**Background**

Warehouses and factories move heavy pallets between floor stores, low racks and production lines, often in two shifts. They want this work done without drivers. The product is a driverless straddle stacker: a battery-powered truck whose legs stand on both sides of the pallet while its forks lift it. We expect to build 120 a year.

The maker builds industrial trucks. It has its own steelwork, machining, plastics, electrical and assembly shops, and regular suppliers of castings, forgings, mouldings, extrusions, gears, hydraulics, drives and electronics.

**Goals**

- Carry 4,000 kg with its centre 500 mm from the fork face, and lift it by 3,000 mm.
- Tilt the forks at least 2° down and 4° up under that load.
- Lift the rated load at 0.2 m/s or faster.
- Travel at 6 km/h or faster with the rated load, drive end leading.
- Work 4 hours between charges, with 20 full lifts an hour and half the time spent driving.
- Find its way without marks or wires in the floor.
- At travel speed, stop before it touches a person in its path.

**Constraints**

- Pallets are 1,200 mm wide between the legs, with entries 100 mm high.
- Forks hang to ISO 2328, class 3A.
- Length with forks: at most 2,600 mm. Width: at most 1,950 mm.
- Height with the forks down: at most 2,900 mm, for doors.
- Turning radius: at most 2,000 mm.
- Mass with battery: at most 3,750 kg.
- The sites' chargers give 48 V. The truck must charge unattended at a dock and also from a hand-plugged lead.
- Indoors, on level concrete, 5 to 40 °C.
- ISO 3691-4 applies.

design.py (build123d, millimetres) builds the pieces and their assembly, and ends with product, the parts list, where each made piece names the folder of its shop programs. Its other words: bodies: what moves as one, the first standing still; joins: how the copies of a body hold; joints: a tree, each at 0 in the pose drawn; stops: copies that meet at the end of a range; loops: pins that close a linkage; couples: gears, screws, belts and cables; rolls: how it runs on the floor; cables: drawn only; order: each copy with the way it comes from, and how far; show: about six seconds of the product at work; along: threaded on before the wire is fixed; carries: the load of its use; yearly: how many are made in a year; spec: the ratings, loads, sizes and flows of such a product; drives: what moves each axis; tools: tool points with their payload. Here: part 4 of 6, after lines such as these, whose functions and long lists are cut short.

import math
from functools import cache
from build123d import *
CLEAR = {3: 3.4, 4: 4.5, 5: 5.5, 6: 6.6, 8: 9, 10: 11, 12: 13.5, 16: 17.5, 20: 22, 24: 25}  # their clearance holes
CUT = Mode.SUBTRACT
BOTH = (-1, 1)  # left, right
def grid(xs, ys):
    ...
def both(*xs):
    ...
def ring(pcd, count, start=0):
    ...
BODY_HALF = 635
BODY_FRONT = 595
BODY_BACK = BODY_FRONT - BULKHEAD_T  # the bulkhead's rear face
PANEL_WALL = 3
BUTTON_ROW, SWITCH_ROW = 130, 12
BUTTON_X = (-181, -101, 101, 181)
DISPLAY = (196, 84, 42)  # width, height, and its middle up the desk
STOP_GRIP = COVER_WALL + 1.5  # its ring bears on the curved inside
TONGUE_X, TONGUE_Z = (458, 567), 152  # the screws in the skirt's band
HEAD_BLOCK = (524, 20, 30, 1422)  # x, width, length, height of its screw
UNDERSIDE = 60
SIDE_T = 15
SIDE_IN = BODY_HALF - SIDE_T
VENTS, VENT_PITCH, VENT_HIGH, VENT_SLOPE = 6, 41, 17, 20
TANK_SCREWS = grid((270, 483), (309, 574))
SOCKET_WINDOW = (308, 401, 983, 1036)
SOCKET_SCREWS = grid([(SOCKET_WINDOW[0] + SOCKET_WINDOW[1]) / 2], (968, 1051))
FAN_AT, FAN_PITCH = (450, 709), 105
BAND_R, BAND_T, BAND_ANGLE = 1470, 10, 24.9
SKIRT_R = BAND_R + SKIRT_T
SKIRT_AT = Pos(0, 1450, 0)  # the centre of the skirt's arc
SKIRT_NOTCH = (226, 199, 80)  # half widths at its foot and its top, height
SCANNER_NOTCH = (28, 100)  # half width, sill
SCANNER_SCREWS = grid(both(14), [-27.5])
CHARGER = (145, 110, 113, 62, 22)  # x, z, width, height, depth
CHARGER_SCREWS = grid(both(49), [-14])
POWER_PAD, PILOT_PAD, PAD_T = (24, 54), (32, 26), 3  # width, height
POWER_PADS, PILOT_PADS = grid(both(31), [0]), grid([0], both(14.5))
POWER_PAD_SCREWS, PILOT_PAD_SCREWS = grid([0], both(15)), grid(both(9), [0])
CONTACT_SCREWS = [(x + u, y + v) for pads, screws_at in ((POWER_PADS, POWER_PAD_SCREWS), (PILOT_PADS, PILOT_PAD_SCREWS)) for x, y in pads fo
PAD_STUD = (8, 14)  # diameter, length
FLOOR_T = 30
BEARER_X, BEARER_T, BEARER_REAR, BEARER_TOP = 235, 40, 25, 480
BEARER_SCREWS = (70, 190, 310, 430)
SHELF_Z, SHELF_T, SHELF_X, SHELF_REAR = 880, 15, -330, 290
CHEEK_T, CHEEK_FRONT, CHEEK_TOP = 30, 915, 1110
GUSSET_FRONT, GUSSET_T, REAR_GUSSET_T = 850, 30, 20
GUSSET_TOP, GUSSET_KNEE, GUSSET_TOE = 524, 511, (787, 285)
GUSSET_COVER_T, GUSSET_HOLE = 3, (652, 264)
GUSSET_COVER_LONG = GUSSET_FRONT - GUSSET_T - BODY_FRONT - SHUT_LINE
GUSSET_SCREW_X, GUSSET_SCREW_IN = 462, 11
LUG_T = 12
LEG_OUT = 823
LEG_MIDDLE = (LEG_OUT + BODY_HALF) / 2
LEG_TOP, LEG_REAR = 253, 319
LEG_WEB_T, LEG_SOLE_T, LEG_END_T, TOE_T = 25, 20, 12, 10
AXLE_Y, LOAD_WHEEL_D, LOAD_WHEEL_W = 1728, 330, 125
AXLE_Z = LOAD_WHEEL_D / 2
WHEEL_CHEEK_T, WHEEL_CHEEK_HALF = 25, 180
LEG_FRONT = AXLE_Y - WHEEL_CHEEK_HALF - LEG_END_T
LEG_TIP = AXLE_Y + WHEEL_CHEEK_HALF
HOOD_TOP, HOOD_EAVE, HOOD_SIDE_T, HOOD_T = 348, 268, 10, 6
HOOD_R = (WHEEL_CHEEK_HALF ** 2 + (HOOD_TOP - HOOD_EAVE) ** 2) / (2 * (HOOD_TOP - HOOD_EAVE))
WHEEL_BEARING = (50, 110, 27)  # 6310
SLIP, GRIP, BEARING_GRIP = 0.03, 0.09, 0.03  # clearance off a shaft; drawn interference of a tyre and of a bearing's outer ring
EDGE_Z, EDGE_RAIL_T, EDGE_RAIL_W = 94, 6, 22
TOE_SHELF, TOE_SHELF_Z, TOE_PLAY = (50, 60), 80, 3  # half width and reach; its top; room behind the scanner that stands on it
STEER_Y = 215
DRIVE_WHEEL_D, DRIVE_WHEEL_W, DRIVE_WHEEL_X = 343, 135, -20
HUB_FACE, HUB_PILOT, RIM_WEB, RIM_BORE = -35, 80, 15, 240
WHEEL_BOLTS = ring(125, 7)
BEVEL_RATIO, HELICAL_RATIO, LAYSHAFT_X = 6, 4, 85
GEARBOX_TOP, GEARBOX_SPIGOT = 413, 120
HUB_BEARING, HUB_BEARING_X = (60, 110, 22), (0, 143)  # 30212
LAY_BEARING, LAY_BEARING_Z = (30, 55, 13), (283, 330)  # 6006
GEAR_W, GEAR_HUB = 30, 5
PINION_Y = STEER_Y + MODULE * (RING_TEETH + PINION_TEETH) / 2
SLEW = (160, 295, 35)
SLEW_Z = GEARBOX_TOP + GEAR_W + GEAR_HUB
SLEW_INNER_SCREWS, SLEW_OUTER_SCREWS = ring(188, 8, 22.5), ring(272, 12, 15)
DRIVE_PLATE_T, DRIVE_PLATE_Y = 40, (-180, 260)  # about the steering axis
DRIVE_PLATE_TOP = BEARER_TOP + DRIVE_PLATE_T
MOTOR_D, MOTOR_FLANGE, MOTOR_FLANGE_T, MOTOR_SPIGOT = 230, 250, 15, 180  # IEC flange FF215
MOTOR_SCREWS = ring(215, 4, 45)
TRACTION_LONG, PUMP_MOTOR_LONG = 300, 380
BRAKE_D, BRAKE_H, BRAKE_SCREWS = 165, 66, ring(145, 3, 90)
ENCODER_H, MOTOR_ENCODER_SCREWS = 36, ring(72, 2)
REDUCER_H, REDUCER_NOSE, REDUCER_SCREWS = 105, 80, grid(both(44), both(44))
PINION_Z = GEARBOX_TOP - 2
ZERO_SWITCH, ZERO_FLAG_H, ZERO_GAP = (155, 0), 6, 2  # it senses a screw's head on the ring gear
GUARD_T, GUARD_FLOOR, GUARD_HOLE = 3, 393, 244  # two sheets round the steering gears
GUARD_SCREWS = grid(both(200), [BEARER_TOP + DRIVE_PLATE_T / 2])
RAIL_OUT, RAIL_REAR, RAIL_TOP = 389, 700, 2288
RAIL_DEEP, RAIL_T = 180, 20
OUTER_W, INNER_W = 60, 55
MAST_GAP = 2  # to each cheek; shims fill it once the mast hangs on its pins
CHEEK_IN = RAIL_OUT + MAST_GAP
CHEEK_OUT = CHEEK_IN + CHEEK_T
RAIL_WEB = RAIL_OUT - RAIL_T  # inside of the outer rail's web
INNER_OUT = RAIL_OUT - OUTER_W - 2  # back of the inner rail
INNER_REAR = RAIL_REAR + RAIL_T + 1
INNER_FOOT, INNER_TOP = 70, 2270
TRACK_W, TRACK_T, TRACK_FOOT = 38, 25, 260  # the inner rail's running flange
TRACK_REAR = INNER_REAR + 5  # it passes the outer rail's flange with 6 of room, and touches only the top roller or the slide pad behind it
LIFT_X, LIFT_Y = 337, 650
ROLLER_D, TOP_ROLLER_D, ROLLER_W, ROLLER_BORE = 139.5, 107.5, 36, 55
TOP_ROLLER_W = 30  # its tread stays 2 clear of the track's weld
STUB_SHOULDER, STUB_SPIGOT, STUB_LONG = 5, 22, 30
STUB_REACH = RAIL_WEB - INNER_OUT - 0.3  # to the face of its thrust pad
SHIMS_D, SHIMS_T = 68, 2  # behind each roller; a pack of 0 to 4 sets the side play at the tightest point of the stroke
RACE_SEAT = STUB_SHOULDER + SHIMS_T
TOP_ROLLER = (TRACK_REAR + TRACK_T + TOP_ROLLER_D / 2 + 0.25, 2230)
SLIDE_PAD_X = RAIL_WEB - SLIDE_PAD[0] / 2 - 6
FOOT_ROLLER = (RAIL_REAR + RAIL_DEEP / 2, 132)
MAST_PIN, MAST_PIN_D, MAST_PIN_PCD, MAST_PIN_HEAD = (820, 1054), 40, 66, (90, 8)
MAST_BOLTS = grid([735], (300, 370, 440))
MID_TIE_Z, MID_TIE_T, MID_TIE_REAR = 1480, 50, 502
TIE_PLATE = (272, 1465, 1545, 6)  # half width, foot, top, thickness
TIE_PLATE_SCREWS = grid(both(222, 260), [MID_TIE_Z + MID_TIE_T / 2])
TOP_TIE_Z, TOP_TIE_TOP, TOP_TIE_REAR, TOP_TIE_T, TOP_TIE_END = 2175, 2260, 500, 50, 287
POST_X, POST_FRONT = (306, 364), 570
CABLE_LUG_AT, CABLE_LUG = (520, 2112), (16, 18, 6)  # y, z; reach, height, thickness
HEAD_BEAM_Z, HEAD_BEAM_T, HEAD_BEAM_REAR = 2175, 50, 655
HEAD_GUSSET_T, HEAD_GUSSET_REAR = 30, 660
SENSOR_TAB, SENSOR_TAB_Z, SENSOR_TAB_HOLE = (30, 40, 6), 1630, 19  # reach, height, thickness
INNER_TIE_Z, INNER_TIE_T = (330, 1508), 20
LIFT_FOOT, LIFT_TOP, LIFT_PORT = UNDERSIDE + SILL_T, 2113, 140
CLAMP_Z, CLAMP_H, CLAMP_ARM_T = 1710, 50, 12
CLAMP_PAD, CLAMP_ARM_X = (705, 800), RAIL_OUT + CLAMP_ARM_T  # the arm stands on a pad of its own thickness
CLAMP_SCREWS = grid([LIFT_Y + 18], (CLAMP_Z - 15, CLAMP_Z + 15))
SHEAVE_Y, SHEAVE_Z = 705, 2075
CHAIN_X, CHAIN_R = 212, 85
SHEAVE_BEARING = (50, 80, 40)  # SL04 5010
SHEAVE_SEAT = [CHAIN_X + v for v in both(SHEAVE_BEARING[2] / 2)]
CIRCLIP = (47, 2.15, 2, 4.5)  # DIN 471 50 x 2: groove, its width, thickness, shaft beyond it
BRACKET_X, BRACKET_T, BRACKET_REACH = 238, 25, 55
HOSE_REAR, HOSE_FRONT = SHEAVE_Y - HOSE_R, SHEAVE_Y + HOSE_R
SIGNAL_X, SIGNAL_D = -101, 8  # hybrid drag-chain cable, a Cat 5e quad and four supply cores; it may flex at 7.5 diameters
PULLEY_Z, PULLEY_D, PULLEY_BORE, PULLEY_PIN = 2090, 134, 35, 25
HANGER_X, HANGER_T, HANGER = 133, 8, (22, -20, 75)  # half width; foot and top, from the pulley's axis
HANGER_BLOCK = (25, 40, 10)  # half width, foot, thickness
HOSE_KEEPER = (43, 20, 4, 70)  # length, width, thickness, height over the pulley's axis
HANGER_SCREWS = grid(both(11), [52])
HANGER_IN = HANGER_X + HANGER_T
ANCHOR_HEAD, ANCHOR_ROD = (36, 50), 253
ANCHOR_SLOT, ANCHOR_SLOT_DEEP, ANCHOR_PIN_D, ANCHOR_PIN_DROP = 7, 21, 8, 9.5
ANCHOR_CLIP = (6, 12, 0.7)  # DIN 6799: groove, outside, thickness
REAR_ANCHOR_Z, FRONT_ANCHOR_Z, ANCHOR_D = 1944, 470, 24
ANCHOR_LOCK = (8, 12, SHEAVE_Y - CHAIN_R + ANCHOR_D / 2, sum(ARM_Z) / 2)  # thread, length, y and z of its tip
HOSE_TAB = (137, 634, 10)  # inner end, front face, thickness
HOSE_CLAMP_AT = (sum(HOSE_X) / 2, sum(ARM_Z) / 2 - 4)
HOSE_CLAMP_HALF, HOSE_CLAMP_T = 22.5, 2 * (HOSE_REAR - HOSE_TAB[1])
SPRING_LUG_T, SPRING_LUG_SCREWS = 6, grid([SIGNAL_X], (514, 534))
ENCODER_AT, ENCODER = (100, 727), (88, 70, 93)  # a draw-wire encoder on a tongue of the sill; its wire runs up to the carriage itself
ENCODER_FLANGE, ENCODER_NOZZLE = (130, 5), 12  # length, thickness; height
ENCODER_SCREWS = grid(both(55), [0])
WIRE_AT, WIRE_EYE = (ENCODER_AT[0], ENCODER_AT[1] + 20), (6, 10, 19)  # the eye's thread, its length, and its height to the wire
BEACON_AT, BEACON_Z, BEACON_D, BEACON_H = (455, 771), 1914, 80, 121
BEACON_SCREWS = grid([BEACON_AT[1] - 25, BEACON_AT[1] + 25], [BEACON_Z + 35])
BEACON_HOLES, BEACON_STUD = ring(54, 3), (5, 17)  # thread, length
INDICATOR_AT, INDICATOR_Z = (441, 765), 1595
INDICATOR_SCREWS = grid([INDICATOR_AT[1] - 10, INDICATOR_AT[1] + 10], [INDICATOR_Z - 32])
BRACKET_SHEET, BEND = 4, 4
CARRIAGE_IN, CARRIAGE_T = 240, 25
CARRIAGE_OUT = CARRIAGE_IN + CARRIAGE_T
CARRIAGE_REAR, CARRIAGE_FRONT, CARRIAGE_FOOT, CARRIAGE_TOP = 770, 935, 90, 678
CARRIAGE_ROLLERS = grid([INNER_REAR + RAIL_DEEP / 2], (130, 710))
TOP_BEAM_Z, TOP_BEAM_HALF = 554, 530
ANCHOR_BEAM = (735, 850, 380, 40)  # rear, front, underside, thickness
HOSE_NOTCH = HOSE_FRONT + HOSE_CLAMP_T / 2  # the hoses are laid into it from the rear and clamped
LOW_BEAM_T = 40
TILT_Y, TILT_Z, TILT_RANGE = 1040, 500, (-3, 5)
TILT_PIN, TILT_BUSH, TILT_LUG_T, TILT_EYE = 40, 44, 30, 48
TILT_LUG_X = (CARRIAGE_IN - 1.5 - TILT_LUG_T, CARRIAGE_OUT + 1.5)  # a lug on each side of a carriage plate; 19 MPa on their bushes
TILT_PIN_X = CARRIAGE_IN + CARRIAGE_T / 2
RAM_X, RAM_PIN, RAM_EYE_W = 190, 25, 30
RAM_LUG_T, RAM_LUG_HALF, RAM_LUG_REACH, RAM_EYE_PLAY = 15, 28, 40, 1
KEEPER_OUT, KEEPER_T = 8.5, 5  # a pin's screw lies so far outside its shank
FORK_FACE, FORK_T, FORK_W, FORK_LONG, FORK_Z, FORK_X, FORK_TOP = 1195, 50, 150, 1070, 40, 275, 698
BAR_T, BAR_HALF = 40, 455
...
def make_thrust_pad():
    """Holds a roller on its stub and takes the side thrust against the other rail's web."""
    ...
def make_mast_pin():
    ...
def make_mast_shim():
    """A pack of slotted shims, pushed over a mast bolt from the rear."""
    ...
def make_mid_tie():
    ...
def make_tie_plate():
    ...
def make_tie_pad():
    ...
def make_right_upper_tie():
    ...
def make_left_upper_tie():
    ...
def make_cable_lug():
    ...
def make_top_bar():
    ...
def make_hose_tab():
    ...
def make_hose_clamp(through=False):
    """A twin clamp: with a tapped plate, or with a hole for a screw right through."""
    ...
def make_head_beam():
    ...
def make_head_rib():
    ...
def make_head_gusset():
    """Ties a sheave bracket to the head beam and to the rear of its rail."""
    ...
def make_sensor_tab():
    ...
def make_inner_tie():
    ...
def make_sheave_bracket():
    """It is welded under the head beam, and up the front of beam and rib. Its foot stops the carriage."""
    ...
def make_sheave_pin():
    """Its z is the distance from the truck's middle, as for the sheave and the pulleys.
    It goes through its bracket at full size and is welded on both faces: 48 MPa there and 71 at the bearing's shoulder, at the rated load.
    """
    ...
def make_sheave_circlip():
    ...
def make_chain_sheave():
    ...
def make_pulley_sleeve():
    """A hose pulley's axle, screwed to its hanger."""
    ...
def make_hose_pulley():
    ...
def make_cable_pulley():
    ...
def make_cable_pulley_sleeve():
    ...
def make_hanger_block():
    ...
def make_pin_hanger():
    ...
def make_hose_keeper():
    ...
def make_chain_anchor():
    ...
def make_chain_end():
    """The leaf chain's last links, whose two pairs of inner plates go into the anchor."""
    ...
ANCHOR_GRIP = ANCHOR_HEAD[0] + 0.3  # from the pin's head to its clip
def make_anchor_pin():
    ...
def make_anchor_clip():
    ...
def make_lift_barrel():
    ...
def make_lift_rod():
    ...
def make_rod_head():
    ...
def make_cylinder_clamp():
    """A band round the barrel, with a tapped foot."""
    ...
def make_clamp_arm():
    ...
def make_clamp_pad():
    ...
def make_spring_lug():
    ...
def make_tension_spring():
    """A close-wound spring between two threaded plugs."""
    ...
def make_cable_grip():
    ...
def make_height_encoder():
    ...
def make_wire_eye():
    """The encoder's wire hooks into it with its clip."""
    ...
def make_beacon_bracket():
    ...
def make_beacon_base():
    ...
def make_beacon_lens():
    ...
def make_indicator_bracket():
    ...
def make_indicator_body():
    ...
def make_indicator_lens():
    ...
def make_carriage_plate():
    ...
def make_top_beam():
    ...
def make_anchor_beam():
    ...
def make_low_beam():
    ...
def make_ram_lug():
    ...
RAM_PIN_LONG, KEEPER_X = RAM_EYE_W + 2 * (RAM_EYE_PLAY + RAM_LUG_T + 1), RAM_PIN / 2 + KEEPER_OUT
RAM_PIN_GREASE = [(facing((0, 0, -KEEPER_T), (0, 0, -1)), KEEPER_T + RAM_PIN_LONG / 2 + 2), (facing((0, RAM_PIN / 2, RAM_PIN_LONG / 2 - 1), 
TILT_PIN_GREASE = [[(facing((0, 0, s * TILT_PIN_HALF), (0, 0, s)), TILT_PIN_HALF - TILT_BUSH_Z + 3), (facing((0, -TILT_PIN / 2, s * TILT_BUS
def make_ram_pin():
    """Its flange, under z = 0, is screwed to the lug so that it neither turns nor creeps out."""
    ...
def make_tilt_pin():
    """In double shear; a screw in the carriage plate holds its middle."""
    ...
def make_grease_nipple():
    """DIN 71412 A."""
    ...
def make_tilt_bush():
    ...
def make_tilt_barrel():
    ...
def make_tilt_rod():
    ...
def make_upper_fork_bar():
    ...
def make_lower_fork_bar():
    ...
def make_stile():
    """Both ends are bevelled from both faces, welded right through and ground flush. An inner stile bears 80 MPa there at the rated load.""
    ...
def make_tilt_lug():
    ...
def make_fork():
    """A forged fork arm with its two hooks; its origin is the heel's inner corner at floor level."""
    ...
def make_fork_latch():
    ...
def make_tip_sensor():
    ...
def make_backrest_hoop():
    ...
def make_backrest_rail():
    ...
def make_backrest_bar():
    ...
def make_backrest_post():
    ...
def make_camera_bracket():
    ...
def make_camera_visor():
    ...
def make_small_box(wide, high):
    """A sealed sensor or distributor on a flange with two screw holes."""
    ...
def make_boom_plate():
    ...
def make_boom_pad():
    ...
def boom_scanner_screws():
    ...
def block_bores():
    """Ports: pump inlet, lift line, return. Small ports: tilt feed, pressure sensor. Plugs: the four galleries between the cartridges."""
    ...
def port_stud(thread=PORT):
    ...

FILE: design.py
def make_return_fitting():
    """The return filter's head: an inlet from the valve block, one from the tilt valve, the can's thread and a dip tube."""
    reach, high = FILTER_INLET
    inlets = [facing((0, 0, high), way) for way in ((0, 1, 0), (1, 0, 0))]
    with BuildPart() as head:
        rod(SUCTION, -STUD_LONG, 0)
        rod(SUCTION - 3, -DIP, 0)
        hexagon(46, 0, 14)
        rod(80, 14, FILTER_HEAD_H)
        rod(30, 0, reach, *inlets)
        rod(SUCTION_BORE, -DIP, 20, mode=CUT)
        rod(PORT, 20, FILTER_HEAD_H, mode=CUT)
        rod(PIPE_BORE, 25, reach, *inlets, mode=CUT)
        spin((22, high - 10), (32, high - 10), (32, FILTER_HEAD_H), (22, FILTER_HEAD_H), mode=CUT)  # the oil rises into the can from this ring
    return head.part


def make_cartridge(coil):
    with BuildPart() as valve:
        port_stud()
        rod(14, -CHAMBER_DEEP - 1, -STUD_LONG)  # the oil of the side port runs round this waist
        rod(LAND - SLIP, 3 - LAND_DEEP, -CHAMBER_DEEP - 1)  # the nose, with its seal
        rod(COIL_D if coil else 24, 18, 66 if coil else 50)
        rod(16, 12, 74 if coil else 62)
    return valve.part


def make_screw_plug(thread):
    """DIN 908."""
    long, flange, high, key = {SMALL_PORT: (12, 21, 3, 8), PLUG: (14, 27, 4, 10)}[thread]
    with BuildPart() as plug:
        rod(thread, -long, 0)
        rod(flange, 0, high)
        hexagon(key, high - 7.5, high, CUT)
    return plug.part


def make_filter_can():
    with BuildPart() as can:
        rod(PORT, -STUD_LONG, 0)
        spin((0, 0), (38, 0), (46, 6, 3), (46, 135, 8), (0, 135))
    return can.part


def make_breather():
    with BuildPart() as piece:
        port_stud(FILLER)
        spin((0, 12), (22.5, 12, 3), (22.5, 50, 6), (0, 50))
    return piece.part

def make_tilt_valve():
    with BuildPart() as valve:
        block(-58, 58, -72, 72, 0, 10, 6)
        block(-58, 58, -45, 45, 10, 80, 4)
        rod(40, -95, 95, facing((0, 0, 82), (1, 0, 0)))  # solenoids
        rod(20, -85, 85, *[facing((0, v, HOSE_REAR - BODY_FRONT), (1, 0, 0)) for v in both(22)])
        rod(20, 45, 75, *[facing((u, 0, HOSE_REAR - BODY_FRONT), (0, -1, 0)) for u in both(20)])
        drill(CLEAR[8], *[(x, z - TILT_VALVE_Z) for x, z in TILT_VALVE_SCREWS])
    return valve.part


def make_pipe_tee():
    high = LIFT_PORT - LIFT_FOOT
    with BuildPart() as tee:
        block(-30, 30, -22, 26, 0, high + 20, 3)
        rod(20, -62, 62, facing((0, -6, high), (1, 0, 0)))
        rod(30, 0, 48, facing((0, 0, high), (0, -1, 0)))
        drill(CLEAR[8], *[(x, y - LIFT_Y) for x, y in TEE_SCREWS])
    return tee.part


# ---------------------------------------------------------------- electrics
def make_battery():
    x0, x1, y0, y1, high = BATTERY
    with BuildPart() as battery:
        block(x0, x1, y0, y1, 0, high, 6)
        block(x0 + 8, x1 - 8, y0 + 8, y1 - 8, high - 12, high, 4, CUT)  # sunk lid
        block(x0 + 30, x1 - 60, BATTERY_FOOT_Y - 18, y0 + 1, 0, 8)
        extrude(oblong(x0 + 30, x1 - 60, high - 60, BATTERY_EAR_Z - BATTERY_Z + 20, 8, on=Plane.XZ.offset(-BODY_BACK)), 8)
        block(x0 + 25, x0 + 105, 380, 470, high - 12, high + 30, 5)  # discharge plug
        block(x1 - 150, x1 - 90, 230, 400, high - 12, high + 20, 5)  # charge plugs
        rod(CLEAR[12], 0, 8, *grid(BATTERY_SCREW_X, [BATTERY_FOOT_Y]), mode=CUT)
        rod(CLEAR[12], -9, 9, *[facing((x, BODY_BACK, BATTERY_EAR_Z - BATTERY_Z), (0, 1, 0)) for x in BATTERY_SCREW_X], mode=CUT)
    return battery.part


def unit_screws(name):
    _, _, wide, high, _ = UNITS[name]
    return grid(both(wide / 2 - 7), both(high / 2 - 8))


def on_control_plate(x, z):
    return across(CONTROL_Y) * Pos(x, z)


def make_unit(name):
    """A bought controller: base plate, housing, and the raised front that holds its plugs."""
    _, _, wide, high, deep = UNITS[name]
    with BuildPart() as unit:
        block(-wide / 2, wide / 2, -high / 2, high / 2, 0, 4, 3)
        block(14 - wide / 2, wide / 2 - 14, 1 - high / 2, high / 2 - 1, 4, deep - 8, 6)
        block(20 - wide / 2, wide / 2 - 20, 6 - high / 2, high / 2 - 6, deep - 8, deep, 4)
        drill(CLEAR[5], *unit_screws(name))
    return unit.part


def make_control_plate():
    half, z0, z1 = CONTROL_PLATE
    with BuildPart() as plate:
        block(-half, half, z0, z1, 0, CONTROL_T, 8)
        drill(CLEAR[8], *CONTROL_PLATE_SCREWS)
        drill(5, *[(UNITS[name][0] + u, UNITS[name][1] + v) for name in UNITS for u, v in unit_screws(name)])
        drill(3, *[(BOARD_AT[0] + u, BOARD_AT[1] + v) for u, v in BOARD_SCREWS])
    return plate.part


def make_output_board():
    wide, high, thick = BOARD
    with BuildPart() as board:
        block(-wide / 2, wide / 2, -high / 2, high / 2, 0, thick, 3)
        drill(3.2, *BOARD_SCREWS)
    return board.part


def make_fan():
    with BuildPart() as fan:
        block(-60, 60, -60, 60, 0, FAN_T, 5)
        drill(114, (0, 0))
        rod(44, 0, FAN_T)
        for turn in (0, 90):
            extrude(Rot(0, 0, turn + 45) * oblong(-60, 60, -3, 3), 3)
        with PolarLocations(37, 7), Locations(Pos(0, 0, 14) * Rot(35, 0, 0)):
            Box(35, 24, 1.5)
        drill(CLEAR[4], *grid(both(FAN_PITCH / 2), both(FAN_PITCH / 2)))
    return fan.part


def make_fan_guard():
    with BuildPart() as guard:
        block(-60, 60, -60, 60, -FAN_GUARD_T, 0, 5)
        for d in range(116, 20, -16):
            drill(d, (0, 0))
            rod(d - 12, -FAN_GUARD_T, 0)
        for turn in both(45):
            extrude(Rot(0, 0, turn) * oblong(-60, 60, -1.5, 1.5), -FAN_GUARD_T)
        drill(CLEAR[4], *grid(both(FAN_PITCH / 2), both(FAN_PITCH / 2)))
    return guard.part


def make_grommet(hole, wall):
    r = hole / 2
    with BuildPart() as grommet:
        spin((r - 3, -2), (r + 1, -2), (r + 1, 0), (r, 0), (r, wall), (r + 3, wall), (r + 3, wall + 2), (r - 3, wall + 2))
    return grommet.part


def make_charging_socket():
    y0, y1, z0, z1 = SOCKET_WINDOW
    with BuildPart() as socket:
        block(y0 - 6, y1 + 6, SOCKET_SCREWS[0][1] - 8, SOCKET_SCREWS[1][1] + 8, -4, 0, 4)
        block(y0 + 1, y1 - 1, z0 + 1, z1 - 1, -40, SIDE_T - 3, 8)
        rod(24, -20, SIDE_T, *[((y0 + y1) / 2 + u, (z0 + z1) / 2) for u in both(20)], mode=CUT)
        drill(CLEAR[5], *SOCKET_SCREWS)
    return socket.part


def make_charging_block():
    _, _, wide, high, deep = CHARGER
    with BuildPart() as piece:
        block(-wide / 2, wide / 2, -high / 2, high / 2, 0, deep, 4)
        with Locations(*on_face(deep, CHARGER_SCREWS)):
            CounterBoreHole(CLEAR[6] / 2, 5.5, 8)
        rod(PAD_STUD[0], deep - PAD_STUD[1], deep, *POWER_PADS, *PILOT_PADS, mode=CUT)
        tap(4, 11, *on_face(deep, CONTACT_SCREWS))
        rod(10, 0, 6, *[facing((u, high / 2, deep / 2), (0, 1, 0)) for u in (-45, -10)])  # two signal lamps
    return piece.part


def charging_pad(size, screws_at):
    """One of four contacts that the block keeps apart, with its terminal stud."""
    wide, high = size
    with BuildPart() as pad:
        block(-wide / 2, wide / 2, -high / 2, high / 2, 0, PAD_T, 10)
        rod(PAD_STUD[0], -PAD_STUD[1], 0)
        with Locations(*on_face(PAD_T, screws_at)):
            CounterSinkHole(CLEAR[4] / 2, SUNK_HEAD[4] / 2, counter_sink_angle=90)
    return pad.part


def make_charging_pads():
    return charging_pad(POWER_PAD, POWER_PAD_SCREWS)


def make_pilot_pad():
    return charging_pad(PILOT_PAD, PILOT_PAD_SCREWS)


def make_low_scanner_base():
    with BuildPart() as base:
        block(-22, 22, -46, -2, 0, 30, 4)
        rod(5, 0, 12, *SCANNER_SCREWS, mode=CUT)
    return base.part


def make_low_scanner_head():
    with BuildPart() as head:
        spin((0, 30), (22, 30), (24, 42), (18, 74, 3), (0, 74))
    return head.part


# ---------------------------------------------------------------- screws and nuts
@cache
def cap_screw(d, long):
    head, key = SOCKET_HEAD[d]
    with BuildPart() as screw:
        spin((0, -long), (d / 2 - 0.6, -long), (d / 2, 0.6 - long), (d / 2, 0), (head / 2, 0), (head / 2, 0.9 * d), (head / 2 - 0.1 * d, d), (0, d))
        hexagon(key, 0.45 * d, d, CUT)
    return screw.part


@cache
def button_screw(d, long):
    head, high, key = BUTTON_HEAD[d]
    with BuildPart() as screw:
        spin((0, -long), (d / 2 - 0.6, -long), (d / 2, 0.6 - long), (d / 2, 0), (head / 2, 0), (head / 2, high, 0.8 * high), (0, high))
        hexagon(key, 0.4 * high, high, CUT)
    return screw.part


@cache
def sunk_screw(d, long):
    with BuildPart() as screw:
        spin((0, -long), (d / 2 - 0.6, -long), (d / 2, 0.6 - long), (d / 2, (d - SUNK_HEAD[d]) / 2), (SUNK_HEAD[d] / 2, 0), (0, 0))
        hexagon({4: 2.5, 6: 4, 8: 5, 16: 10}[d], -0.4 * d, 0, CUT)
    return screw.part


@cache
def hexagon_screw(d, long):
    with BuildPart() as screw:
        spin((0, -long), (d / 2 - 0.6, -long), (d / 2, 0.6 - long), (d / 2, 0), (0, 0))
        hexagon(HEXAGON_HEAD[d][0], 0, HEXAGON_HEAD[d][1])
    return screw.part


def set_screw(d, long):
    with BuildPart() as screw:
        spin((0, -long), (d / 2 - 0.6, -long), (d / 2, 0.6 - long), (d / 2, 0), (0, 0))
        hexagon(d / 2, -4.5, 0, CUT)
    return screw.part


@cache
def nut(d):
    with BuildPart() as piece:
        hexagon(NUT[d][0], 0, NUT[d][1])
        drill(d, (0, 0))
    return piece.part


def lock_nut(d):
    with BuildPart() as piece:
        add(nut(d))
        rod(NUT[d][0] - 0.5, NUT[d][1], NUT[d][1] + 1.5)
        drill(d, (0, 0))
    return piece.part


def plain_tube(bore, d, long):
    with BuildPart() as piece:
        rod(d, 0, long)
        drill(bore, (0, 0))
    return piece.part


# ---------------------------------------------------------------- where things stand
STEER = Pos(0, STEER_Y, 0)
DRIVE_AXLE, LAYSHAFT = STEER * AXLE, STEER * Pos(LAYSHAFT_X, 0, 0)
TRACTION = STEER * level(DRIVE_PLATE_TOP)
BRAKE = TRACTION * level(TRACTION_LONG)
REDUCER = Pos(0, PINION_Y, DRIVE_PLATE_TOP)
PINION = Pos(0, PINION_Y, PINION_Z) * Rot(0, 0, -90)
LOAD_WHEELS = outward(LEG_MIDDLE, AXLE_Y, AXLE_Z)
WHEEL_BEARINGS = then(LOAD_WHEELS, -BEARING_OUT, BEARING_OUT - WHEEL_BEARING[2])
TOES = [Pos(x, LEG_TIP + TOE_PLAY, TOE_SHELF_Z) * Rot(0, 0, 180) for x in both(LEG_MIDDLE)]
LOW_SCANNERS = [level(SCANNER_NOTCH[1]), *TOES]  # in the skirt, and at the left and right leg tips
LUG_Y = GUSSET_FRONT - GUSSET_T - GUSSET_SCREW_IN - 1
TONGUES = [SKIRT_AT * on_skirt(s * x, TONGUE_Z, BAND_R - BAND_T) for s in BOTH for x in tongue_spots()]
CHARGING = SKIRT_AT * on_skirt(*CHARGER[:2], SKIRT_R)
STUBS = outward(RAIL_WEB, *TOP_ROLLER, -1) + outward(INNER_OUT, *FOOT_ROLLER) + [p for spot in CARRIAGE_ROLLERS for p in outward(CARRIAGE_OUT, *spot)]
MAST_PINS = outward(CHEEK_OUT, *MAST_PIN)
SHEAVES, PULLEYS = outward(0, SHEAVE_Y, SHEAVE_Z), outward(0, SHEAVE_Y, PULLEY_Z)
CYLINDERS = [Pos(s * LIFT_X, LIFT_Y) * Rot(0, 0, 90 + 90 * s) for s in BOTH]
CLAMPS = [Pos(s * LIFT_X, LIFT_Y, CLAMP_Z) * flip(s) for s in BOTH]
ANCHORS = [Pos(s * CHAIN_X, SHEAVE_Y + v, z) * Rot(0, 0, 90 + 90 * s) for v, z in ((-CHAIN_R, REAR_ANCHOR_Z), (CHAIN_R, FRONT_ANCHOR_Z)) for s in BOTH]
ANCHOR_PINS = then(ANCHORS, facing((ANCHOR_HEAD[0] / 2, 0, ANCHOR_HEAD[1] - ANCHOR_PIN_DROP), (1, 0, 0), (0, 0, -1)))
ANCHOR_SEATS = pair(CHAIN_X, SHEAVE_Y + CHAIN_R, ANCHOR_BEAM[2])
ANCHOR_LOCKS = [ahead(x, *ANCHOR_LOCK[2:]) for x in both(CHAIN_X)]
HOSE_CLAMPS = [behind(x, HOSE_TAB[1], HOSE_CLAMP_AT[1]) for x in both(HOSE_CLAMP_AT[0])]
CARRIAGE_CLAMPS = [behind(x, HOSE_NOTCH - HOSE_CLAMP_T, ANCHOR_BEAM[2] + ANCHOR_BEAM[3] / 2) for x in both(HOSE_CLAMP_AT[0])]
TENSIONER = Pos(SIGNAL_X, HOSE_REAR, MID_TIE_Z + MID_TIE_T + SPRING_LUG_T)
HEIGHT_ENCODER, WIRE_END = Pos(*ENCODER_AT, LIFT_FOOT), facing((*WIRE_AT, ANCHOR_BEAM[2]), (0, 0, -1))
BEACONS = [Pos(s * BEACON_AT[0], BEACON_AT[1], BEACON_Z) * Rot(0, 0, 90 - 90 * s) for s in BOTH]
INDICATORS = [Pos(s * INDICATOR_AT[0], INDICATOR_AT[1], INDICATOR_Z) * Rot(0, 0, 90 - 90 * s) for s in BOTH]
RAM_LUG_X = RAM_X - RAM_EYE_W / 2 - RAM_EYE_PLAY - RAM_LUG_T
RAM_LUGS = sides(RAM_LUG_X, RAM_LUG_T) + sides(2 * RAM_X - RAM_LUG_X - RAM_LUG_T, RAM_LUG_T)
RAMS = [facing((x, RAM_REAR, RAM_Z), (0, 1, 0)) for x in both(RAM_X)]
RAM_PINS = [facing((s * RAM_LUG_X, y, RAM_Z), (s, 0, 0), (0, way, 0)) for y, way in ((RAM_REAR, -1), (RAM_FRONT, 1)) for s in BOTH]
TILT_PINS = outward(TILT_PIN_X, TILT_Y, TILT_Z)
NIPPLES = then(RAM_PINS, RAM_PIN_GREASE[0][0]) + [pin * mouth for pin in TILT_PINS for (mouth, _), _ in TILT_PIN_GREASE]
REST_FRONT = BAR_REAR + HOOP_W
JUNCTION = Pos(*JUNCTION_AT, sum(ANCHOR_BEAM[2:]))
TILT_SENSOR = behind(0, BAR_REAR, BAR_TOP - TILT_SENSOR_DROP)
PALLET_SWITCH = facing((0, BAR_FRONT - LIP_T / 2, BAR_FOOT), (0, 0, -1))
CAMERA = ahead(CAMERA_AT[0], BAR_REAR - REST_POST[0], CAMERA_AT[1]) * Rot(0, 0, 90)
BOOM_BOX = Pos(0, BOOM_BOX_Y, POLE_FOOT) * Rot(0, 0, 90)
LIDAR = Pos(0, POLE_Y, LIDAR_Z)
LAMPS = outward(*SIDE_LAMP, -1) + [Pos(*REAR_LAMP)]
PUMP = Pos(*PUMP_AT, PUMP_Z)
VALVE_BLOCK = behind(BLOCK_AT[0], BODY_BACK, BLOCK_AT[1])
CAVITIES, PORTS, SMALL_PORTS, PLUGS = [[VALVE_BLOCK * place for place, _ in bores] for bores in block_bores().values()]
FILTER_HEAD = Pos(*FILTER_AT, TANK_LID)
DRAIN = facing((*DRAIN_AT, TANK[3]), (0, 0, -1))
FAN = side(FAN_GAP - SIDE_IN) * Pos(*FAN_AT) * Rot(0, 0, VENT_SLOPE)
BOARD_POSTS = then([on_control_plate(*BOARD_AT)], *on_face(0, BOARD_SCREWS))
BUTTONS = [DESK_PLANE.location * Pos(x, BUTTON_ROW) for x in (*BUTTON_X, 0)]
SOCKET, KEY_SWITCH = [DESK_PLANE.location * Pos(x, SWITCH_ROW) for x in both(BUTTON_X[-1])]
STOPS = shoulder_stops()
SCREEN = DESK_PLANE.location * Pos(0, DISPLAY[2])
DEVICE_BACKS = then([*BUTTONS, SOCKET, KEY_SWITCH, SCREEN], -PANEL_WALL) + then(STOPS, -STOP_GRIP)
WASHER_T = 4


def on_sides(x, spots):
    return [place for y, z in spots for place in outward(x, y, z)]


def on_rear(y, spots):
    return [behind(x, y, z) for x, z in spots]


def on_front(y, spots):
    return [ahead(x, y, z) for x, z in spots]


def on_unit(places, z, spots, way=1):
    return then(places, *on_face(z, spots, way))


CAP, BUTTON, SUNK, HEXAGON = "ISO4762", "ISO7380", "ISO10642", "ISO4017"
# Screws from M8 up are of class 10.9, and all go in with thread locker
SCREWS = {  # standard, thread, length, and where each head bears
    "Gusset screw": (BUTTON, 6, 12, on_face(GUSSET_TOP, grid(both(GUSSET_SCREW_X), (BODY_FRONT + REAR_GUSSET_T / 2, LUG_Y)))),
    "Axle screw": (SUNK, 16, 40, outward(LEG_OUT, AXLE_Y, AXLE_Z)),
    "Toe screw": (CAP, 5, 20, on_unit(TOES, -TOE_T, SCANNER_SCREWS, -1)),
    "Tongue screw": (BUTTON, 6, 16, then(TONGUES, BAND_T)),
    "Cover screw": (CAP, 6, 30, on_front(BODY_FRONT, grid(both(HEAD_BLOCK[0]), [HEAD_BLOCK[3]]))),
    "Wheel bolt": (CAP, 12, 35, on_unit([DRIVE_AXLE], HUB_FACE - RIM_WEB, WHEEL_BOLTS, -1)),
    "Inner slew screw": (CAP, 10, 80, on_unit([STEER], SLEW_Z + SLEW[2] - 11, SLEW_INNER_SCREWS)),
    "Outer slew screw": (CAP, 12, 60, on_unit([TRACTION], 0, SLEW_OUTER_SCREWS)),
    "Drive plate screw": (CAP, 16, 65, on_face(DRIVE_PLATE_TOP, grid(both(BEARER_X + BEARER_T / 2), BEARER_SCREWS))),
    "Motor screw": (CAP, 12, 40, on_unit([TRACTION], MOTOR_FLANGE_T, MOTOR_SCREWS)),
    "Brake screw": (CAP, 8, 80, on_unit([BRAKE], BRAKE_H, BRAKE_SCREWS)),
    "Encoder screw": (CAP, 4, 12, on_unit([BRAKE], BRAKE_H + 3, MOTOR_ENCODER_SCREWS)),
    "Reducer screw": (CAP, 8, 25, on_unit([REDUCER], 12, REDUCER_SCREWS)),
    "Pinion screw": (CAP, 10, 25, on_unit([PINION], -WASHER_T, [(0, 0)], -1)),
    "Zero mark screw": (CAP, 6, 8, on_unit([STEER], GEARBOX_TOP + GEAR_W, [(ZERO_SWITCH[0] - 1, 0)])),
    "Guard screw": (BUTTON, 6, 12, on_rear(STEER_Y + DRIVE_PLATE_Y[0] - GUARD_T, GUARD_SCREWS) + on_front(STEER_Y + DRIVE_PLATE_Y[1] + GUARD_T, GUARD_SCREWS)),
    "Pad screw": (SUNK, 8, 25, then(STUBS, STUB_REACH - 1)),
    "Mast bolt": (HEXAGON, 20, 50, on_sides(CHEEK_OUT, MAST_BOLTS)),
    "Mast pin screw": (SUNK, 6, 20, on_unit(MAST_PINS, MAST_PIN_HEAD[1], ring(MAST_PIN_PCD, 3, 90))),
    "Tie plate screw": (BUTTON, 6, 16, on_rear(MID_TIE_REAR - TIE_PLATE[3], TIE_PLATE_SCREWS)),
    "Rod screw": (CAP, 16, 80, pair(LIFT_X, LIFT_Y, HEAD_BEAM_Z + HEAD_BEAM_T)),
    "Clamp screw": (BUTTON, 8, 20, on_sides(CLAMP_ARM_X + CLAMP_ARM_T, CLAMP_SCREWS)),
    "Pulley screw": (CAP, 10, 25, on_unit(PULLEYS[1:], HANGER_X, [(0, 0)], -1)),
    "Long pulley screw": (CAP, 10, 70, on_unit(PULLEYS[:1], -SIGNAL_X - 10.3 - WASHER_T, [(0, 0)], -1)),
    "Hanger screw": (BUTTON, 6, 16, on_unit(PULLEYS, HANGER_X - HANGER_BLOCK[2], HANGER_SCREWS, -1)),
    "Hose clamp screw": (BUTTON, 5, 16, then(HOSE_CLAMPS, HOSE_TAB[2])),
    "Carriage clamp screw": (CAP, 5, 30, CARRIAGE_CLAMPS),
    "Lug screw": (BUTTON, 6, 16, on_face(TENSIONER.position.Z, SPRING_LUG_SCREWS)),
    "Tensioner screw": (CAP, 6, 16, on_unit([TENSIONER], -SPRING_LUG_T, [(0, 0)], -1)),
    "Height encoder screw": (CAP, 6, 16, on_unit([HEIGHT_ENCODER], ENCODER_FLANGE[1], ENCODER_SCREWS)),
    "Bracket screw": (BUTTON, 6, 16, on_sides(RAIL_OUT + BRACKET_SHEET, BEACON_SCREWS + INDICATOR_SCREWS)),
    "Keeper screw": (CAP, 6, 16, on_unit(RAM_PINS, -KEEPER_T, [(KEEPER_X, 0)], -1)),
    "Tilt pin screw": (CAP, 10, 40, pair(TILT_PIN_X, TILT_Y, TOP_BEAM_Z)),
    "Backrest bolt": (HEXAGON, 12, 30, on_sides(BAR_HALF + HOOP_T, HOOP_BOLTS)),
    "Junction screw": (CAP, 5, 12, on_unit([JUNCTION], 3, BOX_SCREWS)),
    "Sensor screw": (CAP, 5, 12, on_unit([TILT_SENSOR, PALLET_SWITCH, CAMERA], 3, BOX_SCREWS)),
    "Boom screw": (BUTTON, 8, 30, on_rear(BOOM_FACE - 2 * BRACKET_SHEET, BOOM_SCREWS)),
    "Boom root screw": (CAP, 8, 30, on_rear(BOOM_ROOT, ROOT_SCREWS)),
    "Lamp screw": (CAP, 8, 16, then(LAMPS[:2], BRACKET_SHEET)),
    "Rear lamp bolt": (HEXAGON, 8, 80, on_face(BOOM_TOP, [REAR_LAMP[:2]])),
    "Boom scanner screw": (BUTTON, 5, 12, then(boom_scanner_screws(), BRACKET_SHEET)),
    "Distributor screw": (CAP, 5, 20, on_unit([BOOM_BOX], 3, BOX_SCREWS)),
    "Levelling screw": (HEXAGON, 6, 50, on_unit([LIDAR], 0, LEVEL_SCREWS)),
    "Lidar screw": (CAP, 5, 16, on_unit([LIDAR], -LEVEL_T, LIDAR_SCREWS, -1)),
    "Tank screw": (CAP, 8, 20, on_unit([side(TANK_OUT)], 0, TANK_SCREWS)),
    "Pump screw": (CAP, 12, 30, on_unit([PUMP], MOTOR_FLANGE_T, MOTOR_SCREWS)),
    "Gear pump screw": (CAP, 10, 30, on_unit([PUMP], -20, GEAR_PUMP_SCREWS, -1)),
    "Valve block screw": (CAP, 8, 110, on_unit([VALVE_BLOCK], BLOCK[2], BLOCK_SCREWS)),
    "Tilt valve screw": (CAP, 8, 25, on_front(BODY_FRONT + 10, TILT_VALVE_SCREWS)),
    "Tee screw": (CAP, 8, 80, on_face(LIFT_PORT + 20, TEE_SCREWS)),
    "Battery screw": (CAP, 12, 25, on_face(BATTERY_Z + 8, grid(BATTERY_SCREW_X, [BATTERY_FOOT_Y])) + on_rear(BODY_BACK - 8, grid(BATTERY_SCREW_X, [BATTERY_EAR_Z]))),
    "Control plate screw": (CAP, 8, 25, on_rear(CONTROL_Y, CONTROL_PLATE_SCREWS)),
    "Unit screw": (CAP, 5, 12, [p for name, (x, z, *_) in UNITS.items() for p in on_unit([on_control_plate(x, z)], 4, unit_screws(name))]),
    "Board screw": (CAP, 3, 16, then(BOARD_POSTS, BOARD_GAP + BOARD[2])),
    "Fan screw": (CAP, 4, 40, on_unit([side(FAN_GAP - SIDE_IN)], FAN_T + FAN_GUARD_T, fan_screws())),
    "Socket screw": (CAP, 5, 10, on_unit([side(SIDE_IN)], -4, SOCKET_SCREWS, -1)),
    "Contact screw": (SUNK, 4, 12, on_unit([CHARGING], CHARGER[4] + PAD_T, CONTACT_SCREWS)),
    "Charging block screw": (CAP, 6, 25, on_unit([CHARGING], CHARGER[4] - 8, CHARGER_SCREWS)),
    "Low scanner screw": (CAP, 5, 30, on_face(SKIRT_NOTCH[2], SCANNER_SCREWS, -1))}


def put(piece, *places):
    return [place * piece for place in places]


def screws(name):
    standard, d, long, places = SCREWS[name]
    return put({CAP: cap_screw, BUTTON: button_screw, SUNK: sunk_screw, HEXAGON: hexagon_screw}[standard](d, long), *places)


if __name__ == "__main__":
    assembly = Compound(children=[
        across(BODY_FRONT) * make_bulkhead(),  # Bulkhead-1
        side(-BODY_HALF) * make_left_side_plate(),  # Left side plate-1
        side(SIDE_IN) * make_right_side_plate(),  # Right side plate-1
        SKIRT_AT * make_skirt(),  # Skirt-1
        SKIRT_AT * make_skirt_band(),  # Skirt band-1
        *put(make_floor_plate(), *flipped(level(UNDERSIDE), FLOOR_T)),  # Floor plate
        *put(make_drive_bearer(), *sides(BEARER_X, BEARER_T)),  # Drive bearer
        level(SHELF_Z) * make_pump_shelf(),  # Pump shelf-1
        *put(make_mast_cheek(), *sides(CHEEK_IN, CHEEK_T)),  # Mast cheek
        level(UNDERSIDE) * make_cylinder_sill(),  # Cylinder sill-1
        *put(make_front_gusset(), *flipped(across(GUSSET_FRONT), GUSSET_T)),  # Front gusset
        *put(make_rear_gusset(), *flipped(across(BODY_FRONT + REAR_GUSSET_T), REAR_GUSSET_T)),  # Rear gusset
        *put(make_root_sole(), *flipped(level(UNDERSIDE), FLOOR_T)),  # Root sole
        *put(make_cover_lug(), *pair(GUSSET_SCREW_X, LUG_Y, GUSSET_TOP - GUSSET_COVER_T - LUG_T)),  # Cover lug
        *put(make_gusset_cover(), *flipped(across(BODY_FRONT + GUSSET_COVER_LONG), GUSSET_COVER_LONG)),  # Gusset cover
        *put(make_leg_shell(), *flipped(across(LEG_FRONT), LEG_FRONT - LEG_REAR)),  # Leg shell
        *put(make_leg_web(), *sides(BODY_HALF, LEG_WEB_T)),  # Leg web
        *put(make_leg_sole(), *flipped(level(UNDERSIDE), LEG_SOLE_T)),  # Leg sole
        *put(make_leg_end(), *on_rear(LEG_FRONT + LEG_END_T, grid(both(LEG_MIDDLE), [0]))),  # Leg end
        *put(make_toe_plate(), *on_rear(LEG_TIP, grid(both(LEG_MIDDLE), [0]))),  # Toe plate
        *put(make_toe_shelf(), *then(TOES, -TOE_T)),  # Toe shelf
        Pos() * make_left_leg_nose(),  # Left leg nose-1
        Pos() * make_right_leg_nose(),  # Right leg nose-1
        *put(make_inner_wheel_cheek(), *outward(BODY_HALF, AXLE_Y, AXLE_Z)),  # Inner wheel cheek
        *put(make_outer_wheel_cheek(), *outward(LEG_OUT - WHEEL_CHEEK_T, AXLE_Y, AXLE_Z)),  # Outer wheel cheek
        *put(make_hood_side(), *outward(BODY_HALF, AXLE_Y, 0), *outward(LEG_OUT - HOOD_SIDE_T, AXLE_Y, 0)),  # Hood side

        *put(make_hood_skin(), *then(outward(BODY_HALF + HOOD_SIDE_T, AXLE_Y, HOOD_TOP - HOOD_R), Rot(0, 0, 180))),  # Hood skin
        *put(make_edge_rail(), *flipped(level(EDGE_Z - EDGE_RAIL_T / 2), EDGE_RAIL_T)),  # Edge rail
        *put(make_safety_edge(), *flipped(level(EDGE_Z))),  # Safety edge
        *put(make_load_tyre(), *LOAD_WHEELS),  # Load tyre
        *put(make_load_wheel_centre(), *LOAD_WHEELS),  # Load wheel centre
        *put(bearing_ring(WHEEL_BEARING, True), *WHEEL_BEARINGS),  # Wheel bearing outer ring
        *put(bearing_ring(WHEEL_BEARING, False), *WHEEL_BEARINGS),  # Wheel bearing inner ring
        *put(make_bearing_spacer(), *then(LOAD_WHEELS, WHEEL_BEARING[2] - BEARING_OUT)),  # Bearing spacer
        *put(make_wheel_spacer(), *then(LOAD_WHEELS, Rot(180, 0, 0) * level(BEARING_OUT), BEARING_OUT)),  # Wheel spacer
        *put(make_load_axle(), *outward(BODY_HALF, AXLE_Y, AXLE_Z)),  # Load axle

        DRIVE_AXLE * level(DRIVE_WHEEL_X) * make_drive_tyre(),  # Drive tyre-1
        DRIVE_AXLE * make_drive_rim(),  # Drive rim-1
        STEER * make_gearbox_housing(),  # Gearbox housing-1
        DRIVE_AXLE * make_wheel_hub(),  # Wheel hub-1
        *put(bearing_ring(HUB_BEARING, True), *then([DRIVE_AXLE], *HUB_BEARING_X)),  # Hub bearing cup
        *put(bearing_ring(HUB_BEARING, False), *then([DRIVE_AXLE], *HUB_BEARING_X)),  # Hub bearing cone
        DRIVE_AXLE * level(-12) * make_hub_seal(),  # Hub seal-1
        LAYSHAFT * make_layshaft(),  # Layshaft-1
        *put(bearing_ring(LAY_BEARING, True), *then([LAYSHAFT], *LAY_BEARING_Z)),  # Layshaft bearing outer ring
        *put(bearing_ring(LAY_BEARING, False), *then([LAYSHAFT], *LAY_BEARING_Z)),  # Layshaft bearing inner ring
        STEER * make_input_pinion(),  # Input pinion-1
        STEER * level(GEARBOX_TOP) * make_ring_gear(),  # Ring gear-1
        STEER * level(SLEW_Z) * make_slew_ring(True),  # Slew outer ring-1
        STEER * level(SLEW_Z) * make_slew_ring(False),  # Slew inner ring-1
        STEER * level(BEARER_TOP) * make_drive_plate(),  # Drive plate-1
        TRACTION * make_traction_stator(),  # Traction stator-1
        TRACTION * make_traction_rotor(),  # Traction rotor-1
        BRAKE * make_brake_body(),  # Brake body-1
        BRAKE * make_brake_disc(),  # Brake disc-1
        BRAKE * level(BRAKE_H) * make_motor_encoder(),  # Motor encoder-1
        REDUCER * make_steering_reducer(),  # Steering reducer-1
        REDUCER * level(REDUCER_H) * make_steering_motor(),  # Steering motor-1
        REDUCER * level(REDUCER_H) * make_steering_rotor(),  # Steering rotor-1
        PINION * make_steering_shaft(),  # Steering shaft-1
        PINION * make_steering_pinion(),  # Steering pinion-1
        PINION * level(-WASHER_T) * plain_tube(CLEAR[10], 42, WASHER_T),  # Pinion washer-1
        TRACTION * Pos(*ZERO_SWITCH) * make_zero_switch(),  # Zero switch-1
        TRACTION * Pos(*ZERO_SWITCH) * nut(12),  # Zero switch nut-1
        STEER * side(0) * flip(-1) * make_rear_gear_guard(),  # Rear gear guard-1
        STEER * side(0) * make_front_gear_guard(),  # Front gear guard-1

        Pos() * make_left_outer_rail(),  # Left outer rail-1
        Pos() * make_right_outer_rail(),  # Right outer rail-1
        level(MID_TIE_Z) * make_mid_tie(),  # Mid tie-1
        across(MID_TIE_REAR) * make_tie_plate(),  # Tie plate-1
        across(MID_TIE_REAR - TIE_PLATE[3]) * make_tie_pad(),  # Tie pad-1
        Pos() * make_left_upper_tie(),  # Left upper tie-1
        Pos() * make_right_upper_tie(),  # Right upper tie-1
        across(TOP_TIE_REAR + TOP_TIE_T) * make_top_bar(),  # Top bar-1
        *put(make_cable_lug(), *then(flipped(across(CABLE_LUG_AT[0]), CABLE_LUG[2]), Pos(POST_X[1], CABLE_LUG_AT[1]))),  # Cable lug
        *put(make_hose_tab(), *flipped(across(HOSE_TAB[1]), HOSE_TAB[2])),  # Hose tab
        *put(make_hose_clamp(), *HOSE_CLAMPS),  # Hose clamp
        *put(make_clamp_pad(), *sides(RAIL_OUT, CLAMP_ARM_T)),  # Clamp pad
        *put(make_clamp_arm(), *sides(CLAMP_ARM_X, CLAMP_ARM_T)),  # Clamp arm
        *put(make_mast_pin(), *MAST_PINS),  # Mast pin
        *put(plain_tube(MAST_PIN_D, 50, MAST_GAP), *outward(RAIL_OUT, *MAST_PIN)),  # Mast pin shims
        *put(make_mast_shim(), *[side(x) * Pos(*spot) for spot in MAST_BOLTS for x in (-CHEEK_IN, RAIL_OUT)]),  # Mast bolt shims
        *put(make_roller_stub(), *STUBS),  # Roller stub
        *put(roller_race(True, TOP_ROLLER_D, TOP_ROLLER_W), *then(STUBS[:2], RACE_SEAT)),  # Top roller
        *put(roller_race(False), *then(STUBS[:2], RACE_SEAT)),  # Top roller inner ring
        *put(roller_race(True), *then(STUBS[2:], RACE_SEAT)),  # Mast roller
        *put(roller_race(False), *then(STUBS[2:], RACE_SEAT)),  # Mast roller inner ring
        *put(plain_tube(ROLLER_BORE, SHIMS_D, SHIMS_T), *then(STUBS, STUB_SHOULDER)),  # Pad shims
        *put(make_thrust_pad(), *STUBS),  # Thrust pad
        *put(make_slide_pad(), *on_front(RAIL_REAR + RAIL_T, grid(both(SLIDE_PAD_X), [TOP_ROLLER[1]]))),  # Slide pad
        Pos() * make_left_inner_rail(),  # Left inner rail-1
        Pos() * make_right_inner_rail(),  # Right inner rail-1
        *put(make_track_bar(), *then(flipped(level(TRACK_FOOT), INNER_TOP - TRACK_FOOT), Pos(INNER_OUT, TRACK_REAR))),  # Track bar
        level(HEAD_BEAM_Z) * make_head_beam(),  # Head beam-1
        level(HEAD_BEAM_Z + HEAD_BEAM_T) * make_head_rib(),  # Head rib-1
        *put(make_head_gusset(), *sides(BRACKET_X + BRACKET_T, HEAD_GUSSET_T)),  # Head gusset
        behind(INNER_W - INNER_OUT, INNER_REAR + SENSOR_TAB[2], SENSOR_TAB_Z) * make_sensor_tab(),  # Sensor tab-1
        *put(make_inner_tie(), *on_rear(INNER_REAR, grid([0], INNER_TIE_Z))),  # Inner tie
        *put(make_sheave_bracket(), *then(sides(BRACKET_X, BRACKET_T), Pos(SHEAVE_Y, SHEAVE_Z))),  # Sheave bracket
        *put(make_hanger_block(), *then(PULLEYS, HANGER_X - HANGER_BLOCK[2])),  # Hanger block
        *put(make_pin_hanger(), *then(PULLEYS, HANGER_X)),  # Pin hanger
        Pos(-HANGER_IN, SHEAVE_Y, PULLEY_Z + HOSE_KEEPER[3]) * make_hose_keeper(),  # Hose keeper-1
        *put(make_sheave_pin(), *SHEAVES),  # Sheave pin
        *put(make_chain_sheave(), *SHEAVES),  # Chain sheave
        *put(bearing_ring(SHEAVE_BEARING, True, 3), *then(SHEAVES, SHEAVE_SEAT[0])),  # Sheave bearing outer ring
        *put(bearing_ring(SHEAVE_BEARING, False, 3), *then(SHEAVES, SHEAVE_SEAT[0])),  # Sheave bearing inner ring
        *put(make_sheave_circlip(), *then(SHEAVES, SHEAVE_SEAT[0] - CIRCLIP[2])),  # Sheave circlip
        *put(make_pulley_sleeve(), *PULLEYS),  # Pulley sleeve
        *put(make_hose_pulley(), *PULLEYS),  # Hose pulley
        PULLEYS[0] * make_cable_pulley_sleeve(),  # Cable pulley sleeve-1
        PULLEYS[0] * make_cable_pulley(),  # Cable pulley-1
        PULLEYS[0] * level(-SIGNAL_X - 10.3 - WASHER_T) * plain_tube(10.5, 34, WASHER_T),  # Pulley washer-1
        *put(make_lift_barrel(), *CYLINDERS),  # Lift barrel
        *put(make_lift_rod(), *CYLINDERS),  # Lift rod
        *put(make_rod_head(), *CYLINDERS),  # Rod head
        *put(make_cylinder_clamp(), *CLAMPS),  # Cylinder clamp
        *put(make_chain_anchor(), *ANCHORS),  # Chain anchor
        *put(make_chain_end(), *ANCHORS),  # Chain end
        *put(make_anchor_pin(), *ANCHOR_PINS),  # Anchor pin
        *put(make_anchor_clip(), *then(ANCHOR_PINS, -ANCHOR_GRIP - ANCHOR_CLIP[2])),  # Anchor clip
        *put(set_screw(*ANCHOR_LOCK[:2]), *then(ANCHOR_LOCKS, ANCHOR_LOCK[1])),  # Anchor set screw
        *put(nut(ANCHOR_D), *then(ANCHOR_SEATS, ANCHOR_BEAM[3])),  # Setting nut
        *put(nut(ANCHOR_D), *then(ANCHOR_SEATS, -NUT[ANCHOR_D][1])),  # Anchor nut
        *put(nut(ANCHOR_D), *then(ANCHOR_SEATS, -2 * NUT[ANCHOR_D][1])),  # Anchor lock nut
        level(MID_TIE_Z + MID_TIE_T) * make_spring_lug(),  # Tensioner lug-1
        TENSIONER * make_tension_spring(),  # Cable tensioner-1
        TENSIONER * make_cable_grip(),  # Cable grip-1
        HEIGHT_ENCODER * make_height_encoder(),  # Height encoder-1
        *put(make_beacon_bracket(), *flipped(across(BEACON_AT[1]))),  # Beacon bracket
        *put(make_beacon_base(), *BEACONS),  # Beacon base
        *put(make_beacon_lens(), *BEACONS),  # Beacon lens
        *put(lock_nut(BEACON_STUD[0]), *on_unit(BEACONS, -BRACKET_SHEET, BEACON_HOLES, -1)),  # Beacon nut
        *put(make_indicator_bracket(), *flipped(across(INDICATOR_AT[1]))),  # Indicator bracket
        *put(make_indicator_body(), *INDICATORS),  # Indicator body
        *put(make_indicator_lens(), *then(INDICATORS, 0, Rot(0, 0, 180))),  # Indicator lens
        *put(nut(8), *then(INDICATORS, -BRACKET_SHEET - NUT[8][1])),  # Indicator nut

        *put(make_carriage_plate(), *sides(CARRIAGE_IN, CARRIAGE_T)),  # Carriage plate
        across(CARRIAGE_FRONT + CARRIAGE_T) * make_top_beam(),  # Top beam-1
        level(ANCHOR_BEAM[2]) * make_anchor_beam(),  # Anchor beam-1
        across(CARRIAGE_REAR + LOW_BEAM_T) * make_low_beam(),  # Low beam-1
        JUNCTION * make_small_box(50, 30),  # Junction box-1
        WIRE_END * make_wire_eye(),  # Wire eye-1
        *put(make_hose_clamp(True), *CARRIAGE_CLAMPS),  # Carriage hose clamp
        *put(make_ram_lug(), *then(RAM_LUGS, Pos(RAM_REAR, RAM_Z)), *then(RAM_LUGS, Pos(RAM_FRONT, RAM_Z) * Rot(0, 0, 180))),  # Ram lug
        *put(make_tilt_barrel(), *RAMS),  # Tilt barrel
        *put(make_tilt_rod(), *RAMS),  # Tilt rod
        *put(make_ram_pin(), *RAM_PINS),  # Ram pin
        *put(make_tilt_pin(), *TILT_PINS),  # Tilt pin
        *put(make_grease_nipple(), *NIPPLES),  # Grease nipple
        *put(make_tilt_lug(), *[place * Pos(TILT_Y, TILT_Z) for x in TILT_LUG_X for place in sides(x, TILT_LUG_T)]),  # Tilt lug
        *put(make_tilt_bush(), *[place for x in TILT_LUG_X for place in outward(x, TILT_Y, TILT_Z)]),  # Tilt bush
        behind(0, BAR_FRONT, BAR_TOP) * Rot(0, 0, 180) * make_upper_fork_bar(),  # Upper fork bar-1
        behind(0, BAR_FRONT, BAR_FOOT) * make_lower_fork_bar(),  # Lower fork bar-1
        *put(make_stile(), *on_rear(BAR_REAR + STILE_T, grid(STILE_X, [0]))),  # Stile
        *put(make_fork(), *pair(FORK_X, FORK_FACE)),  # Fork
        *put(make_fork_latch(), *pair(FORK_X, BAR_FRONT - 12, BAR_TOP)),  # Fork pin
        *put(make_tip_sensor(), *pair(FORK_X, FORK_FACE + FORK_LONG, FORK_Z + FORK_T - 6)),  # Tip sensor
        across(REST_FRONT) * make_backrest_hoop(),  # Backrest hoop-1
        Pos(0, REST_FRONT - REST_RAIL[2] / 2, REST_RAIL[0]) * make_backrest_rail(),  # Backrest rail-1
        *put(make_backrest_bar(), *on_face(sum(REST_RAIL[:2]), grid(REST_BAR_X, [REST_FRONT - REST_BAR[1] / 2]))),  # Backrest bar
        *put(make_backrest_post(), *sides(BAR_HALF, HOOP_T)),  # Backrest post
        across(BAR_REAR - REST_POST[0]) * make_camera_bracket(),  # Camera bracket-1
        Pos(CAMERA_AT[0], BAR_REAR - REST_POST[0], CAMERA_TOP) * make_camera_visor(),  # Camera visor-1
        CAMERA * make_small_box(40, 35),  # Pallet camera-1
        TILT_SENSOR * make_small_box(44, 22),  # Tilt sensor-1
        PALLET_SWITCH * make_small_box(*PALLET_SWITCH_BOX),  # Pallet switch-1

        across(TOP_TIE_REAR) * make_boom_plate(),  # Boom plate-1
        across(BOOM_FACE) * make_boom_pad(),  # Boom pad-1
